Subject: Drain tap kit for rain barrels and tubs

Hello,

We sell rain barrels, tubs and aquariums, and customers keep asking for a drain tap they can fit at home. Please design a kit built round a half-inch plastic ball valve, with a fitting through the tank wall and a hose end that points straight down. We expect to sell 100,000 kits a year, and each must cost us less than 3 dollars.

The customer drills a 30 mm hole in a wall 2 to 5 mm thick, flat or on a barrel at least 600 mm across. The hose has a 19 mm bore. The valve must take standard male half-inch pipe fittings at both ends (female G1/2), so people can rearrange the line. The handle must end up facing the user with every joint tight. Assembled, the kit must fit a pack 165 mm long and 100 mm high. The valve with its handle should weigh no more than 80 g, because it hangs from a thin wall.

With half a metre of water above the outlet, it should fill a 10 litre can within a minute. A quarter turn opens or shuts it, with no more than 2 N m, and anyone should see at a glance which it is. Some people will keep pushing at the end of the travel, so it must survive 5 N m there.

It must not drip with only a few centimetres of water in the barrel. Some buyers will put the valve in a pumped line, so the valve itself must hold 10 bar with cold water. The tank fitting and the hose only ever see the tank's own head.

Fish keepers will use it, so no metal may touch the water. It stands outdoors in sun and rain, and is taken in before frost. Sooner or later someone trips over the hose: a single downward tug of 100 N at the outlet must not break anything.

Regards,
Purchasing, garden and pond

# The design

**What the can, the hose and the pump ask for**

The can sets the bore. Entry, bend and exit losses come to about three velocity heads, so half a metre of water gives √(2 × 9.81 × 0.5 / 3) = 1.8 m/s. A 10 mm way would pass 0.14 l/s and take 70 s. A 13.1 mm way passes 0.24 l/s and takes about 41 s. I keep every piece at 13.1 mm or more.

The hose tug sets the strength of the line. The spout hangs 115 mm from the first thread in the tank fitting, so 100 N bends that thread with 11.5 N m. The 10 bar applies to the valve only.

**Separate pieces in a short line**

From the tank outward come a bulkhead with gasket and locknut, a hex nipple, the valve and a hose elbow. A valve with union nuts would aim easily, but at 15 mm or more per end it would stretch the 147 mm line past 165 mm, and it adds pieces to a 3 dollar kit. Plain threaded ports win.

The elbow turns in a tight mitre. A swept bend would flow better, but its curved core cannot be drawn straight out of the mould. The hose tail is 26 mm long: four barbs, then a plain length. A 40 mm tail would bring the height to 103 mm.

**A body with no joint**

The ball has to get inside the body. A screwed retainer would do it, at the price of another moulding, another thread and another seal. Instead, PVC is injected round the finished ball and seats. The ball is PP, to which molten PVC does not bond. It goes in hot and shrinks to 0.1 mm clear all round. The valve can never be opened for repair, which suits its price.

The barrels are 30 mm across, and only the part round the ball swells to 38 mm. A plain 38 mm cylinder would add about 35 g and break the 80 g limit. At 10 bar the highest hoop stress lies at the back of the seat pocket: 1 MPa × (15² + 10.94²) / (15² − 10.94²) = 3.3 MPa.

**Tight at a few centimetres of water**

With little head, the water cannot press the ball against its seat, so the seats must be squeezed beforehand. PTFE is about a hundred times stiffer than a soft elastomer, and its squeeze would have to be held to hundredths of a millimetre. I use TPE of 70 Shore A with 0.4 mm of squeeze on a hollow face only 1.4 mm wide, so that it still turns lightly. The inner 1.3 mm of each seat's back is open to the port, so line pressure also pushes the upstream seat onto the ball.

The ball is 26 mm with a 15 mm bore. On a 24 mm ball, the rounded mouth would end 47.5° from the bore's axis, and the 16 mm seat bore takes another 42°. That leaves about 0.1 mm for a sealing face when shut.

The stem is sealed by a bought EPDM O-ring, 13 x 2.5, chosen because EPDM stands constant water and silicone grease. Its gap is 2.06 mm, a squeeze of 18 per cent. The nose of the handle's skirt closes the gland from above.

**A handle that shows its setting and meets a solid stop**

A 30 mm knob would need a 67 N pinch for 2 N m. Two wings gripped 56 mm apart need 36 N, and they lie along the pipe when the valve is open. The span is 68 mm.

A raised sector on the back of the neck's rim stops one wing at open and the other at shut. A hand pushing with 5 N m therefore loads the wing and the body, and the plastic stem carries no more torque than the turning friction. At 13 mm from the axis the stop takes 385 N. It is about 6 mm thick radially, has R1.5 roots and stands on a corbel that runs into the neck.

Two flats drive the stem. A stainless tapping screw, 4.2 x 19, only holds the handle down. Its pilot hole ends 2.6 mm short of the ball's bore, so the screw stays dry. A cap, snapped and cemented in, covers it.

**Joints that are tight at the right angle**

A parallel male thread is tight only where its shoulder lands, which may leave the handle facing the wall. Taper R1/2 males, wedged over PTFE tape in the G1/2 ports, stay tight over a range. The nipple's hexagon stands 1 mm off each face. Half a turn moves it 0.9 mm, so any handle angle can be reached.

The elbow is PVC too, as PP would relax and let its taper go slack. Its hexagon meets the valve's end face 1.9 turns past hand-tight, and the spout comes to point down somewhere in the last turn before that.

**Clamping a curved barrel wall**

A push-in grommet would be cheaper, but a tug of 12 N m or more at the wall would roll it out of the hole. A flange inside and a nut outside hold the wall between them. The M28 x 2 shank passes the 30 mm hole.

On a 600 mm barrel the wall curves by 0.6 mm over the width of a 39 mm gasket. A 5 mm silicone ring squeezed by 15 per cent gives 0.75 mm and can follow it. A 2 mm ring would give only 0.3 mm.

**Moulding, then cutting the threads**

At 100,000 a year everything except the gasket and the bought parts is injection moulded. This shop's moulds form no threads, so the blanks come out plain and are tapped or turned. Each spigot keeps 2.8 mm of full wall beside its hexagon for the thread to run out, and a 3.5 mm recess in each port swallows it.

The ball's sphere is moulded with stock and turned, because a gate mark or seam would sweep across the seats. This costs an extra operation, and I accept it. The handle is cored from below, and the flange and locknut have pockets, to keep walls even. The gasket is die cut from strip.

**Order of assembly**

1. Mould the body round ball and seats, and tap its ports.
2. Grease the O-ring and push it down the stem. Fit the handle and screw, and cement the cap in.
3. Shut the ball, grease it through both ports, work it, flush and leak test.
4. Put gasket and locknut on the bulkhead.
5. On the tank, clamp the bulkhead. Over tape, screw the nipple into the valve, both into the bulkhead, and the elbow into the valve.

**Check against the brief**

- **Pack, 165 x 100 mm:** met, 147 x 89.4 mm.
- **Valve mass, 80 g:** estimated at 68 g, to be weighed.
- **Hole and wall:** met on a flat wall. The shank is 28 mm, and a 5 mm wall leaves the nut about 8 mm of thread. The seal on a curved barrel is to be tested.
- **Hose, 19 mm:** met, with a 19 mm tail and 20 mm barbs.
- **Half-inch ports:** met, G1/2 at both ends. The kit's own males are R1/2, so they need tape and will not suit a flat-washer joint.
- **Handle angle:** met at the nipple only with threads of nominal size. A G1/2 port may be 0.142 mm wider, which costs 1.25 turns of grip, so closer limits for both threads must be set before release. The elbow is to be tested a turn short of home. To point down, it may have to stop there, as a taped thread can leak once it is turned back, and then its taper alone holds it. With nominal threads, that leaves 1.9 − 1 = 0.9 turns past hand-tight, against 1.3 − 0.5 = 0.8 for the nipple at its loosest. PP would relax too much for that, so the elbow is PVC like the nipple. It wedges its port about as hard as the nipple does.
- **Can in a minute:** about 41 s by the sum above, to be tested.
- **Quarter turn, visible setting:** met, 90° between stops. Socket play lets the ball lag by about 1.3°, and the shut ball has some 9° before it leaks.
- **Turning torque, 2 N m:** to be tested. The estimate is 0.4 to 0.6 N m greased, but a dry valve could exceed the limit. If it does, the seats need a TPE with a slip additive.
- **5 N m at the stops:** to be tested. The stop's root is estimated at 37 MPa, against 50 for PVC.
- **No drip, and 10 bar:** to be tested. The pressure stress is low, but the tapers of nipple and elbow may each add up to 16 MPa at their port's first threads until the PVC relaxes. At 10 bar the O-ring pushes the handle up with 100 N, which the screw holds, so the handle must stay on under pressure. The cap is therefore cemented in, so that nobody can unscrew the handle from a live line; a broken handle then costs a new valve.
- **No metal in the water:** met.
- **100 N tug:** to be tested. At the nipple's thread, 11.5 N m on 490 mm³ gives 23 MPa, and the thread's notch roughly doubles it, close to PVC's strength. That is too close to show that it survives even a single tug, and it rules out a steady load. The nipple needs a thicker wall: a 12 mm bore would bring the 23 MPa down to 21, and the can would take about 49 s.
- **Outdoors:** to be tested. The ABS pieces are the doubt in sunlight; an elbow of PP would be another. Handle, cap, bulkhead and locknut must change to ASA, unless a UV-stabilised ABS proves itself first.
- **Price, 3 dollars:** not costed. Moulding, thread cutting, bought parts and assembly must be priced before the kit is released. The jointless body, straight-drawn elbow, plain ports and die-cut gasket serve it.

design.py (build123d, millimetres) builds the pieces and their assembly, and ends with product, the parts list, where each made piece names the folder of its shop programs. Its other words: bodies: what moves as one, the first standing still; joins: how the copies of a body hold; joints: a tree, each at 0 in the pose drawn; holds_by: the pair that keeps a setting, or hand, or load; stops: copies that meet at the end of a range; order: each copy with the way it comes from, and how far; show: about six seconds of the product at work; stands: false if it is held, hung or bolted down; mounted: what a wall, door or bench holds; yearly: how many are made in a year; spec: the ratings, loads, sizes and flows of such a product.

FILE: design.py
"""Tank outlet tap: bulkhead, hex nipple, 1/2 inch ball valve and hose elbow."""
from math import radians, tan

from build123d import *


DRAFT, CORE_DRAFT = 1, 0.6
SLOPE, CORE_SLOPE = tan(radians(DRAFT)), tan(radians(CORE_DRAFT))

# Pipe joints: taper R1/2 spigots (ISO 7-1) wedge in G1/2 ports (ISO 228, within the Rp1/2 limits), over PTFE tape that is not drawn
# The shop's moulds form no threads, so these and the shank's are cut on the mouldings
G_MAJOR, G_MINOR, G_PITCH, G_DRILL = 20.955, 18.631, 1.814, 19.1
R_TAPER, R_GAUGE_L, R_THREAD_L = 1 / 16, 8.2, 13.2  # G_MAJOR across at the gauge length from the tip
SPIGOT_L, ROOT_R, LEAD_IN = 16, 0.6, 1.3  # the thread runs out on the full wall
PORT_CORE, PORT_RECESS, PORT_THREAD_L, PORT_L, MOUTH = 19, 3.5, 19, 22, 0.5  # the recess takes the spigot's run-out
STAND_OFF = 1  # of the nipple's hexagon at 1.3 turns past hand-tight: half a turn either way aims the handle, and stays tight
ELBOW_BORE, NIPPLE_BORE = 13.6, 13.1  # at their narrowest

# Valve body
BODY_L, BARREL_D, BULGE_D, BARREL_R, BULGE_R = 75, 30, 38, 0.8, 1.2
NECK_D, NECK_TOP, NECK_R, NECK_BORE = 27, 19.8, 1.4, 19.4
GLAND_D, GLAND_FLOOR, GLAND_TOP = 17.5, 13.5, 17.4  # O-ring bore, with a lead-in from there to the rim
STOP_D, STOP_FOOT, STOP_TOP, STOP_ARC, STOP_SKEW, STOP_R = 32, 13, 24.9, 85, 35, 1.5  # stop on the back of the rim

# Ball, seats and stem seal; all three run in silicone grease for drinking water, put on at assembly
BALL_D, BORE, BORE_R = 26, 15, 0.8  # turned after moulding, so that it has no seam or gate mark
BALL_PLAY = 0.1  # the body is moulded round the hot ball, which shrinks free; the stem's play is in proportion
STEM_D, STEM_TOP, FLATS, FLATS_FROM = 13, 33, 9.5, 20.5  # at the top of the drafted stem
BOSS_D, BOSS_H, PILOT_D, PILOT_L = 8.4, 2.5, 3.1, 23
SEAT_D, SEAT_BORE, SEAT_FRONT, SEAT_BACK, SEAT_SQUEEZE = 22, 16, 8.8, 12.2, 0.4  # TPV of 70 Shore A
ORING_BORE, ORING_CORD = 13, 2.5

# Handle and cap; heights are from the pipe's axis
SKIRT_D, SKIRT_FOOT, BAND_FOOT, HANDLE_PARTING, HANDLE_TOP = 18.9, 16.9, 21.5, 25.2, 43
HUB_D, BLEND_R, BAND_STEP = 20, 1.5, 0.25
SPAN, WING_T, WING_FALL, WING_ROOT, TIP_R, WING_R = 68, 7.4, 10, 11.5, 6, 1.1
RIBS, RIB_FIRST, RIB_PITCH, RIB_R, RIB_H, RIB_L = 4, 16, 4.6, 1.1, 0.5, 12.3
WALL, SOCKET_PLAY, GLAND_PLAY, FLOOR_T = 2.5, 0.2, 0.4, 2.5
BRACES, BRACE_FIRST, BRACE_PITCH, BRACE_T, HOLLOW_END = 3, 12.8, 5.8, 1.5, 29.4
SCREW_D, SCREW_L, SCREW_HOLE, HEAD_D, HEAD_H = 4.2, 19, 4.5, 8, 3.5  # pan-head tapping screw
CAP_D, CAP_T, CAP_GAP, CAP_PROUD = 15, 1.6, 0.25, 0.2
GATE_FLAT = 0.3  # on the cap's rim, so that the gate's vestige clears the hub
ARROW_R, ARROW_SWEEP, ARROW_W, ARROW_HEAD, ARROW_H = 5.4, 32, 0.5, 0.8, 0.2
WELL_D, TAB_D, TAB_W, TAB_T = 13.4, 11.6, 4, 1
HOOK, HOOK_L, HOOK_LAND, HOOK_RAMP = 0.55, 1.9, 0.3, 0.25

# Elbow: drawn screwed home, 1.9 turns past hand-tight, with its hexagon on the valve's end face; to point down, it may stop up to a turn short
ELBOW_D, ELBOW_REACH, ELBOW_DROP, THROAT_R = 20, 29, 46, 4
ELBOW_AF, ELBOW_HEX_L, ELBOW_HEX_R, COLLAR_R = 22.5, 4.7, 0.4, 0.8
TAIL_D, TAIL_L = 19, 26  # for hose of 19 mm bore
BARBS, BARB_D, BARB_PITCH, BARB_BACK = 4, 20, 4, 0.4

# Nipple, bulkhead, gasket and locknut
NIPPLE_AF, NIPPLE_HEX_L = 24, 6
SHANK_D, SHANK_L = 28, 19  # passes a 30 mm tank hole
SHANK_PITCH, SHANK_PLAIN = 2, 3  # M28 x 2, running out under the gasket
OCTAGON_AF, CORNER_R, EDGE_R, FLANGE_T, FLANGE_TURN = 41, 1.2, 0.5, 6, 6
GASKET_D, GASKET_T, GASKET_SQUEEZE = 39, 5, 0.15
GASKET_BORE = 26.8  # stretched over the shank
NUT_T, COLLAR_D, COLLAR_T, NUT_OVERHANG = 7, 40, 3, 1
WEB, POCKET_FLOOR, FLANGE_POCKETS, NUT_POCKETS = 2, 3, (26, 35.5), (34.2, 37)  # coring, from and to diameter

FALL = tan(radians(WING_FALL))
BAND_T = WING_T - 2 * BAND_STEP
SEAT_HEEL = SEAT_D - 2 * (SEAT_BACK - SEAT_FRONT) * SLOPE
FLOOR_TOP = STEM_TOP + FLOOR_T
CAP_SEAT = HANDLE_TOP + CAP_PROUD - CAP_T
CHAMBER_SCALE = 1 + 2 * BALL_PLAY / BALL_D
HEX_X = BODY_L / 2 + STAND_OFF
SPOUT_X = -BODY_L / 2 - ELBOW_REACH
SHANK_X = HEX_X + NIPPLE_HEX_L + STAND_OFF
FLANGE_X = SHANK_X + SHANK_L
NUT_X = SHANK_X - NUT_OVERHANG
TANK_GAP = FLANGE_X - GASKET_T - NUT_X - NUT_T - COLLAR_T
ON_BASE = (Align.CENTER, Align.CENTER, Align.MIN)


def turned(*points):
    """A solid of revolution about z, from (radius, z) corners."""
    with BuildPart() as solid:
        with BuildSketch(Plane.XZ):
            Polygon(*points, align=None)
        revolve(axis=Axis.Z)
    return solid.part


def spigot():
    """A male R1/2 thread that stands on z = 0, drawn plain as moulded; the full-form threading tool cuts its 1 in 16 taper."""
    root = G_MAJOR / 2 + (SPIGOT_L - R_GAUGE_L) * CORE_SLOPE
    tip = root - (SPIGOT_L - LEAD_IN) * CORE_SLOPE
    return turned((0, 0), (root, 0), (tip, SPIGOT_L - LEAD_IN), (tip - LEAD_IN, SPIGOT_L), (0, SPIGOT_L))


def taper(d, length):
    """The room of a core pin: d across at z = 0, and wider along z."""
    return turned((0, 0), (d / 2, 0), (d / 2 + length * CORE_SLOPE, length), (0, length))


def flats(af, sides, length, corner, draft=0):
    """Spanner flats that stand on z = 0, with one flat toward +y."""
    with BuildPart() as prism:
        with BuildSketch() as outline:
            RegularPolygon(af / 2, sides, major_radius=False, rotation=90 + 180 / sides)
            fillet(outline.vertices(), corner)
        extrude(amount=length, taper=draft)
    return prism.part


def ball_blank():
    """The ball and its stem, which has draft so that one seamless sleeve can mould it."""
    with BuildPart() as blank:
        Sphere(BALL_D / 2, rotation=(0, -90, 0))
        Cone(STEM_D / 2 + STEM_TOP * CORE_SLOPE, STEM_D / 2 + BOSS_H * CORE_SLOPE, STEM_TOP - BOSS_H, align=ON_BASE)
    return blank.part


def stop_flank():
    """The room beside the stop's corbel, whose flank runs askew into the neck at the parting"""
    with BuildPart() as room:
        with BuildSketch(Plane.XY.offset(STOP_FOOT)):
            with Locations(Location((NECK_D / 2, 0), -STOP_SKEW)):
                Rectangle(STOP_D - NECK_D, NECK_D / 2, align=(Align.MIN, Align.CENTER))
        extrude(amount=STOP_TOP - STOP_FOOT, taper=-DRAFT)
    return room.part


def make_body():
    end = BODY_L / 2
    with BuildPart() as body:
        Cylinder(BARREL_D / 2, BODY_L, rotation=(0, 90, 0))
        fillet(body.edges().filter_by(GeomType.CIRCLE), BARREL_R)
        Sphere(BULGE_D / 2, rotation=(0, -90, 0))
        fillet(body.edges(Select.NEW), BULGE_R)
        Cylinder(NECK_D / 2, NECK_TOP, align=ON_BASE)
        fillet(body.edges(Select.NEW), BARREL_R)
        fillet(body.edges().group_by(Axis.Z)[-1], NECK_R)
        # stop with rounded roots, on a corbel: one wing meets it when open, the other when shut
        face, lean = BAND_T / 2 - (HANDLE_PARTING - NECK_TOP) * SLOPE, (STOP_TOP - NECK_TOP) * SLOPE
        with BuildPart():
            with BuildSketch(Plane.XZ):
                Polygon((0, STOP_FOOT), (NECK_D / 2, STOP_FOOT), (STOP_D / 2, NECK_TOP), (STOP_D / 2 - lean, STOP_TOP), (0, STOP_TOP), align=None)
            revolve(axis=Axis.Z, revolution_arc=STOP_ARC)
            add(stop_flank(), mode=Mode.SUBTRACT)
            for plane in (Plane.XZ, Plane.YZ):
                with BuildSketch(plane) as wing_room:
                    Polygon((0, NECK_TOP), (face, NECK_TOP), (face + lean, STOP_TOP), (0, STOP_TOP), align=None)
                    fillet(wing_room.vertices().sort_by(Axis.X)[2], STOP_R)
                extrude(amount=STOP_D, both=True, mode=Mode.SUBTRACT)
        # ball chamber and stem guide, as the hot ball leaves them; O-ring bore, lead-in and room for the handle's skirt
        add(scale(ball_blank(), CHAMBER_SCALE, about=(0, 0, 0), mode=Mode.PRIVATE), mode=Mode.SUBTRACT)
        add(turned((0, GLAND_FLOOR), (GLAND_D / 2, GLAND_FLOOR), (GLAND_D / 2, GLAND_TOP), (NECK_BORE / 2, NECK_TOP),
                   (NECK_BORE / 2 + lean, STOP_TOP), (0, STOP_TOP)), mode=Mode.SUBTRACT)
        # each end: seat pocket, shoulder and G1/2 port. The port's bore is wider than the seat's:
        # there a step on the mould's core presses the seat on the ball, and later the water does
        start, stop, floor = end - PORT_RECESS, end - PORT_THREAD_L, end - PORT_L
        port = turned((0, SEAT_FRONT), (SEAT_D / 2, SEAT_FRONT), (SEAT_HEEL / 2, SEAT_BACK),
                      *[(PORT_CORE / 2 - (start - x) * CORE_SLOPE, x) for x in (SEAT_BACK, floor)],
                      (G_DRILL / 2, floor), (G_DRILL / 2, stop), (G_MAJOR / 2, stop),
                      (G_MAJOR / 2, start - MOUTH), (G_MAJOR / 2 + MOUTH, start), (G_MAJOR / 2 + MOUTH + PORT_RECESS * CORE_SLOPE, end), (0, end))
        for side in (90, -90):
            add(port, rotation=(0, side, 0), mode=Mode.SUBTRACT)
    return body.part


def make_ball():
    with BuildPart() as ball:
        add(ball_blank())
        chamfer(ball.edges().group_by(Axis.Z)[-1], MOUTH)
        Cylinder(BOSS_D / 2, STEM_TOP, align=ON_BASE)  # bears the handle, and leaves room for the cap's hooks
        for side in (90, -90):
            add(taper(BORE - BALL_D * CORE_SLOPE, BALL_D / 2), rotation=(0, side, 0), mode=Mode.SUBTRACT)
        # rounded mouths, which wipe past the seats without shaving them
        mouths = ball.edges().filter_by(GeomType.CIRCLE).sort_by(Axis.X)
        fillet([mouths[0], mouths[-1]], BORE_R)
        # two drive flats, and the pilot hole of the handle's screw, which is clear through the boss
        add(drive_flats(FLATS, FLATS_FROM), mode=Mode.SUBTRACT)
        with Locations((0, 0, STEM_TOP - PILOT_L)):
            add(taper(PILOT_D, PILOT_L), mode=Mode.SUBTRACT)
        with Locations((0, 0, STEM_TOP)):
            Hole(SCREW_HOLE / 2, BOSS_H)
    return ball.part


def make_seat():
    """Drawn free, about the ball's centre: the ball presses SEAT_SQUEEZE into its hollow face, which is narrow so that it turns lightly."""
    with BuildPart() as seat:
        add(turned((SEAT_BORE / 2, SEAT_FRONT), (SEAT_D / 2, SEAT_FRONT), (SEAT_HEEL / 2, SEAT_BACK), (SEAT_BORE / 2, SEAT_BACK)))
        Sphere(BALL_D / 2 - SEAT_SQUEEZE, mode=Mode.SUBTRACT)
    return seat.part


def wings(inset, foot):
    """Both wings from the height foot upward, with every face set in by inset."""
    drop = HANDLE_PARTING - foot
    tip, side, top = SPAN / 2 - inset, WING_T / 2 - inset, HANDLE_TOP - inset
    shoulder = top - (tip - WING_ROOT) * FALL
    with BuildPart() as pair:
        with BuildSketch(Plane.XZ) as outline:
            Polygon((0, foot), (tip + drop * SLOPE, foot), (tip - (shoulder - HANDLE_PARTING) * SLOPE, shoulder), (WING_ROOT, top), (0, top), align=None)
            root, corner = outline.vertices().sort_by(Axis.X)[2:4]
            fillet([root, corner], TIP_R - inset)
            mirror(about=Plane.YZ)
        extrude(amount=WING_T, both=True)
        with BuildSketch(Plane.YZ):
            with Locations((0, foot)):
                Trapezoid(2 * (side + drop * SLOPE), HANDLE_TOP, 90 - DRAFT, align=(Align.CENTER, Align.MIN))
        extrude(amount=SPAN, both=True, mode=Mode.INTERSECT)
    return pair.part


def drive_flats(across, foot):
    """What two flats take away from the stem, or leave standing in its socket; each ends in a ramp, for the O-ring to pass."""
    heel = across / 2 + (STEM_TOP - foot) * CORE_SLOPE
    with BuildPart() as cheeks:
        with BuildSketch(Plane.XZ):
            Polygon((across / 2, STEM_TOP), (heel, foot), (STEM_D, foot - STEM_D + heel), (STEM_D, STEM_TOP), align=None)
            mirror(about=Plane.YZ)
        extrude(amount=STEM_D, both=True)
    return cheeks.part


def make_handle():
    parting = Plane.XY.offset(HANDLE_PARTING)
    with BuildPart() as handle:
        with BuildSketch(parting):
            Circle(HUB_D / 2)
        extrude(amount=HANDLE_TOP - HANDLE_PARTING, taper=DRAFT)
        add(wings(0, HANDLE_PARTING))
        fillet([e for e in handle.edges(Select.NEW) if e.bounding_box().size.Z > TIP_R and abs(e.center().Y) > WALL], BLEND_R)
        fillet(handle.faces().sort_by(Axis.Z)[-1].edges().filter_by(lambda e: abs(e.center().Y) > WALL), WING_R)
        # grip ribs, whose tops follow the fall of the wing
        for n in range(RIBS):
            x, y, length = RIB_FIRST + n * RIB_PITCH, WING_T / 2 + RIB_H - RIB_R, RIB_L - n * RIB_PITCH * FALL
            with BuildPart(mode=Mode.PRIVATE) as rib:
                Cylinder(RIB_R, 2 * (length - RIB_R))
                with Locations((0, 0, length - RIB_R)):
                    Sphere(RIB_R)
            with Locations([Location((i * x, j * y, HANDLE_PARTING), (j * DRAFT, 0, 0)) for i in (1, -1) for j in (1, -1)]):
                add(rib.part)
        split(bisect_by=parting)
        # lower band of the wings
        with BuildSketch(parting):
            RectangleRounded(SPAN - 2 * BAND_STEP, BAND_T, WING_R - BAND_STEP)
        extrude(amount=BAND_FOOT - HANDLE_PARTING, taper=DRAFT)
        # skirt: as is usual in one-piece valves, the O-ring goes in after moulding, and this nose enters its bore and closes the gland
        nose = (GLAND_D - GLAND_PLAY) / 2
        add(turned((0, SKIRT_FOOT), (nose, SKIRT_FOOT), (nose, GLAND_TOP), (SKIRT_D / 2 - (HANDLE_PARTING - NECK_TOP) * SLOPE, NECK_TOP),
                   (SKIRT_D / 2, HANDLE_PARTING), (0, HANDLE_PARTING)))
        # wings cored from below, braced behind the stop, and thicker at the tips, where the fingers press
        with BuildPart(mode=Mode.SUBTRACT):
            add(wings(WALL, BAND_FOOT))
            add(taper(SKIRT_D, HANDLE_TOP), mode=Mode.SUBTRACT)
            with BuildSketch(Plane.XY.offset(BAND_FOOT)):
                Rectangle(2 * HOLLOW_END, WING_T)
            extrude(amount=HANDLE_TOP - BAND_FOOT, taper=DRAFT, mode=Mode.INTERSECT)
            with BuildSketch(Plane.XY.offset(BAND_FOOT)):
                with Locations([(side * (BRACE_FIRST + n * BRACE_PITCH), 0) for side in (1, -1) for n in range(BRACES)]):
                    Rectangle(BRACE_T, WING_T)
            extrude(amount=HANDLE_TOP - BAND_FOOT, taper=-CORE_DRAFT, mode=Mode.SUBTRACT)
        # socket for the stem
        with BuildPart(mode=Mode.SUBTRACT):
            with Locations(Location((0, 0, STEM_TOP), (180, 0, 0))):
                add(taper(STEM_D + SOCKET_PLAY, STEM_TOP - SKIRT_FOOT))
            add(drive_flats(FLATS + SOCKET_PLAY, FLATS_FROM + MOUTH), mode=Mode.SUBTRACT)
        # well for the screw's head, with the cap's seat at its mouth
        with Locations((0, 0, FLOOR_TOP)):
            add(taper(WELL_D, CAP_SEAT - FLOOR_TOP), mode=Mode.SUBTRACT)
        fillet(handle.edges(Select.LAST).group_by(Axis.Z)[0], EDGE_R)
        with Locations((0, 0, HANDLE_TOP)):
            CounterBoreHole(SCREW_HOLE / 2, CAP_D / 2 + CAP_GAP, HANDLE_TOP - CAP_SEAT, HANDLE_TOP - STEM_TOP)
        # two windows in the floor, for the cap's hooks
        with BuildSketch(Plane.XY.offset(STEM_TOP)):
            Circle(TAB_D / 2 + SOCKET_PLAY / 2)
            Circle(TAB_D / 2 - TAB_T - HOOK - SOCKET_PLAY / 2, mode=Mode.SUBTRACT)
            Rectangle(TAB_W + 2 * SOCKET_PLAY, CAP_D, mode=Mode.INTERSECT)
        extrude(amount=FLOOR_T, mode=Mode.SUBTRACT)
    return handle.part


def make_cap():
    back, ledge = TAB_D / 2, STEM_TOP - SOCKET_PLAY - CAP_SEAT
    with BuildPart() as cap:
        Cylinder(CAP_D / 2, CAP_T, align=ON_BASE)
        split(bisect_by=Plane.YZ.offset(GATE_FLAT - CAP_D / 2))
        fillet(cap.edges().group_by(Axis.Z)[-1], EDGE_R)
        # raised arrows for the ways to open and to shut
        with BuildSketch(Plane.XY.offset(CAP_T)):
            SlotArc(Edge.make_circle(ARROW_R, start_angle=-ARROW_SWEEP, end_angle=0), ARROW_W)
            with Locations((ARROW_R, 0)):
                RegularPolygon(ARROW_HEAD, 3, rotation=90)
            mirror(about=Plane.YZ)
        extrude(amount=ARROW_H)
        # two tabs that hook under the hub's floor, and hold the cap in while its cement sets
        with BuildPart():
            add(turned((back - TAB_T + ledge * CORE_SLOPE, 0), (back - TAB_T, ledge - HOOK_L), (back - HOOK / 2, ledge - HOOK_L),
                       (back + HOOK, ledge - HOOK_RAMP - HOOK_LAND), (back + HOOK, ledge - HOOK_RAMP), (back, ledge), (back, 0)))
            with BuildSketch():
                Rectangle(TAB_W, CAP_D)
            extrude(amount=ledge - HOOK_L, taper=DRAFT, mode=Mode.INTERSECT)
    return cap.part


def make_elbow():
    """Its origin is the middle of the hexagon's face toward the valve."""
    corner = (-ELBOW_REACH, 0, 0)
    with BuildPart() as elbow:
        with Locations(corner):
            Sphere(ELBOW_D / 2)
            Cylinder(ELBOW_D / 2, ELBOW_REACH, rotation=(0, 90, 0), align=ON_BASE)
            Cylinder(ELBOW_D / 2, ELBOW_DROP - TAIL_L, rotation=(0, 180, 0), align=ON_BASE)
        fillet(elbow.edges().filter_by(GeomType.ELLIPSE), THROAT_R)
        add(flats(ELBOW_AF, 6, ELBOW_HEX_L, COLLAR_R), rotation=(0, -90, 0))
        fillet(elbow.faces().filter_by(Axis.X).sort_by(Axis.X)[0].outer_wire().edges(), ELBOW_HEX_R)
        fillet(elbow.faces().filter_by(Axis.X).sort_by(Axis.X)[0].inner_wires().edges(), COLLAR_R)
        add(spigot(), rotation=(0, 90, 0))
        fillet(elbow.faces().filter_by(Axis.X).sort_by(Axis.X)[1].inner_wires().edges(), ROOT_R)
        barbs = [p for n in range(1, BARBS + 1) for p in ((BARB_D / 2, n * BARB_PITCH - BARB_BACK), (TAIL_D / 2, n * BARB_PITCH))]
        with Locations((-ELBOW_REACH, 0, -ELBOW_DROP)):
            add(turned((0, 0), (TAIL_D / 2 - MOUTH, 0), (TAIL_D / 2, MOUTH), *barbs, (TAIL_D / 2, TAIL_L - MOUTH), (ELBOW_D / 2, TAIL_L), (0, TAIL_L)))
        with Locations(corner):
            Sphere(ELBOW_BORE / 2, mode=Mode.SUBTRACT)
            add(taper(ELBOW_BORE, ELBOW_REACH + SPIGOT_L), rotation=(0, 90, 0), mode=Mode.SUBTRACT)
            add(taper(ELBOW_BORE, ELBOW_DROP), rotation=(0, 180, 0), mode=Mode.SUBTRACT)
    return elbow.part


def make_nipple():
    with BuildPart() as nipple:
        add(flats(NIPPLE_AF, 6, NIPPLE_HEX_L, EDGE_R, CORE_DRAFT))
        with Locations(Pos(0, 0, NIPPLE_HEX_L), Rot(180, 0, 0)):
            add(spigot())
        fillet(nipple.edges().filter_by(lambda e: e.is_closed).filter_by_position(Axis.Z, 0, NIPPLE_HEX_L), ROOT_R)
        add(taper(NIPPLE_BORE, NIPPLE_HEX_L + SPIGOT_L), mode=Mode.SUBTRACT)
        add(taper(NIPPLE_BORE, SPIGOT_L), rotation=(180, 0, 0), mode=Mode.SUBTRACT)
    return nipple.part


def threaded_hole(d, z0, z1):
    """A female thread right through, with both mouths chamfered."""
    return turned((0, z0), (d / 2 + MOUTH, z0), (d / 2, z0 + MOUTH), (d / 2, z1 - MOUTH), (d / 2 + MOUTH, z1), (0, z1))


def pockets(diameters, depth):
    """Eight pockets down from z = 0, with a web under each corner of the octagon."""
    with BuildPart() as coring:
        with BuildSketch() as ring:
            Circle(diameters[1] / 2)
            Circle(diameters[0] / 2, mode=Mode.SUBTRACT)
            with PolarLocations(diameters[1] / 2, 8, start_angle=180 / 8):
                Rectangle(diameters[1] / 2, WEB, mode=Mode.SUBTRACT)
            fillet(ring.vertices(), EDGE_R)
        extrude(amount=-depth, taper=DRAFT)
    return coring.part

def make_bulkhead():
    """Its origin is the middle of the gasket's face; the shank points to -z."""
    with BuildPart() as bulkhead:
        add(flats(OCTAGON_AF, 8, FLANGE_T, CORNER_R, DRAFT))
        fillet(bulkhead.edges().group_by(Axis.Z)[-1], EDGE_R)
        Cylinder(SHANK_D / 2, SHANK_L, rotation=(180, 0, 0), align=ON_BASE)
        chamfer(bulkhead.edges().group_by(Axis.Z)[0], LEAD_IN)
        add(threaded_hole(G_MAJOR, PORT_RECESS - SHANK_L, FLANGE_T), mode=Mode.SUBTRACT)
        with Locations((0, 0, PORT_RECESS - SHANK_L)):
            add(taper(G_MAJOR + 2 * MOUTH, PORT_RECESS), rotation=(180, 0, 0), mode=Mode.SUBTRACT)
        with Locations((0, 0, FLANGE_T)):
            add(pockets(FLANGE_POCKETS, FLANGE_T - POCKET_FLOOR), mode=Mode.SUBTRACT)
    return bulkhead.part

def make_gasket():
    with BuildPart() as gasket:
        with BuildSketch():
            Circle(GASKET_D / 2)
            Circle(GASKET_BORE / 2, mode=Mode.SUBTRACT)
        extrude(amount=GASKET_T)
    return gasket.part


def make_locknut():
    """Its origin lies between the flats and the collar, which points to +z."""
    with BuildPart() as nut:
        add(flats(OCTAGON_AF, 8, NUT_T, CORNER_R, DRAFT), rotation=(180, 0, 0))
        fillet(nut.edges().group_by(Axis.Z)[0], EDGE_R)
        with BuildSketch():
            Circle(COLLAR_D / 2)
        extrude(amount=COLLAR_T, taper=DRAFT)
        fillet(nut.edges().group_by(Axis.Z)[-1], EDGE_R)
        add(threaded_hole(SHANK_D, -NUT_T, COLLAR_T), mode=Mode.SUBTRACT)
        with Locations((0, 0, COLLAR_T)):
            add(pockets(NUT_POCKETS, NUT_T + COLLAR_T - POCKET_FLOOR), mode=Mode.SUBTRACT)
    return nut.part


def make_oring():
    with BuildPart() as ring:
        Torus((ORING_BORE + ORING_CORD) / 2, ORING_CORD / 2)
    return ring.part


def make_screw():
    with BuildPart() as screw:
        Cylinder(HEAD_D / 2, HEAD_H, align=ON_BASE)
        chamfer(screw.edges().group_by(Axis.Z)[-1], 0.4 * HEAD_H)
        add(turned((0, -SCREW_L), (0.1 * SCREW_D, -SCREW_L), (SCREW_D / 2, 0.8 * SCREW_D - SCREW_L), (SCREW_D / 2, 0), (0, 0)))
    return screw.part


def along_pipe(x, turn=0):
    return Pos(x, 0, ELBOW_DROP) * Rot(turn, 0, 0) * Rot(0, 90, 0)


if __name__ == "__main__":
    centre = Pos(0, 0, ELBOW_DROP)
    seat = make_seat()
    assembly = Compound(children=[
        centre * make_body(),  # Valve body-1
        centre * make_ball(),  # Ball-1
        *[centre * Rot(0, side, 0) * seat for side in (90, -90)],  # Seat
        centre * Pos(0, 0, GLAND_FLOOR + ORING_CORD / 2) * make_oring(),  # O-ring-1
        centre * make_handle(),  # Handle-1
        centre * Pos(0, 0, FLOOR_TOP) * make_screw(),  # Screw-1
        centre * Pos(0, 0, CAP_SEAT) * make_cap(),  # Cap-1
        centre * Pos(-BODY_L / 2, 0, 0) * make_elbow(),  # Elbow-1
        along_pipe(HEX_X, 180 / 6) * make_nipple(),  # Nipple-1
        along_pipe(FLANGE_X, FLANGE_TURN) * make_bulkhead(),  # Bulkhead-1
        along_pipe(FLANGE_X - GASKET_T) * make_gasket(),  # Gasket-1
        along_pipe(NUT_X + NUT_T, 180 / 8) * make_locknut(),  # Locknut-1
    ])


def thread(male, start, end, d=G_MAJOR, pitch=G_PITCH):
    return {"male": male, "d": d, "pitch": pitch, "from": start, "to": end}


RUN_OUT = SPIGOT_L - R_THREAD_L
NUT_RUN = 360 * (TANK_GAP + GASKET_SQUEEZE * GASKET_T) / SHANK_PITCH
product = {
    "name": "Tank outlet tap with 1/2 inch ball valve",
    "yearly": 100000,
    "pieces": {
        "Valve body": {"folder": "valve_body", "material": "PVC", "finish": "#f2f1f5 plastic",
                       "threads": [thread(False, [s * (BODY_L / 2 - PORT_RECESS), 0, 0], [s * (BODY_L / 2 - PORT_THREAD_L), 0, 0]) for s in (1, -1)]},
        "Ball": {"folder": "ball", "material": "PP", "finish": "grey plastic"},
        "Seat": {"folder": "seat", "material": "TPE", "finish": "#e3dfb8 plastic"},
        "Handle": {"folder": "handle", "material": "ABS", "finish": "#c8423a plastic"},
        "Cap": {"folder": "cap", "material": "ABS", "finish": "#c8423a plastic"},
        "Elbow": {"folder": "elbow", "material": "PVC", "finish": "#e6e5ec plastic",
                  "threads": [thread(True, [SPIGOT_L, 0, 0], [RUN_OUT, 0, 0])]},
        "Nipple": {"folder": "nipple", "material": "PVC", "finish": "#eeecea plastic",
                   "threads": [thread(True, [0, 0, -SPIGOT_L], [0, 0, -RUN_OUT]),
                               thread(True, [0, 0, NIPPLE_HEX_L + SPIGOT_L], [0, 0, NIPPLE_HEX_L + RUN_OUT])]},
        "Bulkhead": {"folder": "bulkhead", "material": "ABS", "finish": "#ece5d8 plastic",
                     "threads": [thread(False, [0, 0, PORT_RECESS - SHANK_L], [0, 0, FLANGE_T]),
                                 thread(True, [0, 0, -SHANK_L], [0, 0, -SHANK_PLAIN], SHANK_D, SHANK_PITCH)]},
        "Gasket": {"folder": "gasket", "material": "silicone", "finish": "clear"},
        "Locknut": {"folder": "locknut", "material": "ABS", "finish": "#ece5d8 plastic",
                    "threads": [thread(False, [0, 0, -NUT_T], [0, 0, COLLAR_T], SHANK_D, SHANK_PITCH)]},
        "O-ring": {"bought": f"ORING {ORING_BORE}x{ORING_CORD}", "material": "rubber EPDM"},
        "Screw": {"bought": f"TAPPING {SCREW_D}x{SCREW_L}", "material": "stainless steel 304"},
    },
    "bodies": {"valve": ["Valve body-1"], "ball": ["Ball-1", "Handle-1", "Screw-1", "Cap-1"], "locknut": ["Locknut-1"]},
    # The body is moulded over the ball too, but does not bond to it, so only the seats are listed
    "joins": [["Valve body-1", "Seat-1", "overmould"], ["Valve body-1", "Seat-2", "overmould"], ["Cap-1", "Handle-1", "snap"],  # and cemented, so that the handle stays on a live line
              ["Gasket-1", "Bulkhead-1", "press"]],  # the soft ring grips by its stretch
    "joints": [
        {"name": "shut", "type": "hinge", "on": "valve", "moves": "ball", "at": [0, 0, ELBOW_DROP], "axis": [0, 0, -1], "range": [0, 90],
         "holds_by": ["Seat-1", "Ball-1"]},
        # From just clear of the nipple's corners to a squeezed gasket; the tank's wall, up to 5.7 thick, is not drawn
        {"name": "clamp", "type": "screw", "on": "valve", "moves": "locknut", "at": [NUT_X, 0, ELBOW_DROP], "axis": [1, 0, 0],
         "pitch": SHANK_PITCH, "range": [0, NUT_RUN]},
    ],
    "stops": [{"joint": "shut", "at": angle, "between": ["Handle-1", "Valve body-1"]} for angle in (0, 90)],
    # What has a thread is screwed in along its straight move, the pipe threads over tape
    "order": [
        {"put": ["Ball-1"]},
        {"put": ["Seat-1"], "from": [1, 0, 0], "travel": 15},
        {"put": ["Seat-2"], "from": [-1, 0, 0], "travel": 15},
        {"put": ["Valve body-1"], "from": [0, 0, -1], "travel": 45},  # it has no way in, but is moulded round ball and seats
        {"put": ["O-ring-1"], "from": [0, 0, 1], "travel": 25},  # greased, as is the shut ball, through both ports
        {"put": ["Handle-1"], "from": [0, 0, 1], "travel": 20},
        {"put": ["Screw-1"], "from": [0, 0, 1], "travel": 30},
        {"put": ["Cap-1"], "from": [0, 0, 1], "travel": 10},
        {"put": ["Nipple-1"], "from": [1, 0, 0], "travel": 20},
        {"group": "tank fitting", "steps": [
            {"put": ["Bulkhead-1"]},
            {"put": ["Gasket-1"], "from": [-1, 0, 0], "travel": 25},
            {"put": ["Locknut-1"], "from": [-1, 0, 0], "travel": 15}]},
        {"put": ["@tank fitting"], "from": [1, 0, 0], "travel": 20},
        {"put": ["Elbow-1"], "from": [-1, 0, 0], "travel": 20},
    ],
    "show": [{"move": {"clamp": NUT_RUN}, "seconds": 1.5}, {"move": {"shut": 90}, "seconds": 1.5},
             {"move": {"shut": 0}, "seconds": 1.5}, {"move": {"clamp": 0}, "seconds": 1.5}],
    "stands": False,
    "mounted": ["Bulkhead-1"],
    "spec": {
        "size": [147, None, 89],
        "mates": [["Valve body-1", "G1/2"], ["Bulkhead-1", "G1/2"], ["Nipple-1", "R1/2"], ["Elbow-1", "R1/2"]],
        "loads": [{"in": "Valve body-1", "bar": 10}, {"joint": "shut", "newton_metres": 5},  # a full hand on the stops; greased, it turns with under 1
                  {"on": "Elbow-1", "newtons": 100, "way": [0, 0, -1], "at": [SPOUT_X, 0, 0]}],  # a pull on the hose
        # 10 bar is the valve's rating; tank joint and hose see only a tank's head
        "flows": [{"of": "water", "bar": 10, "in": [FLANGE_X + FLANGE_T - 2, 0, ELBOW_DROP], "out": [SPOUT_X, 0, 2],
                   "open": {"shut": 0}, "shut": {"shut": 90}, "bore": 13}],
    },
}
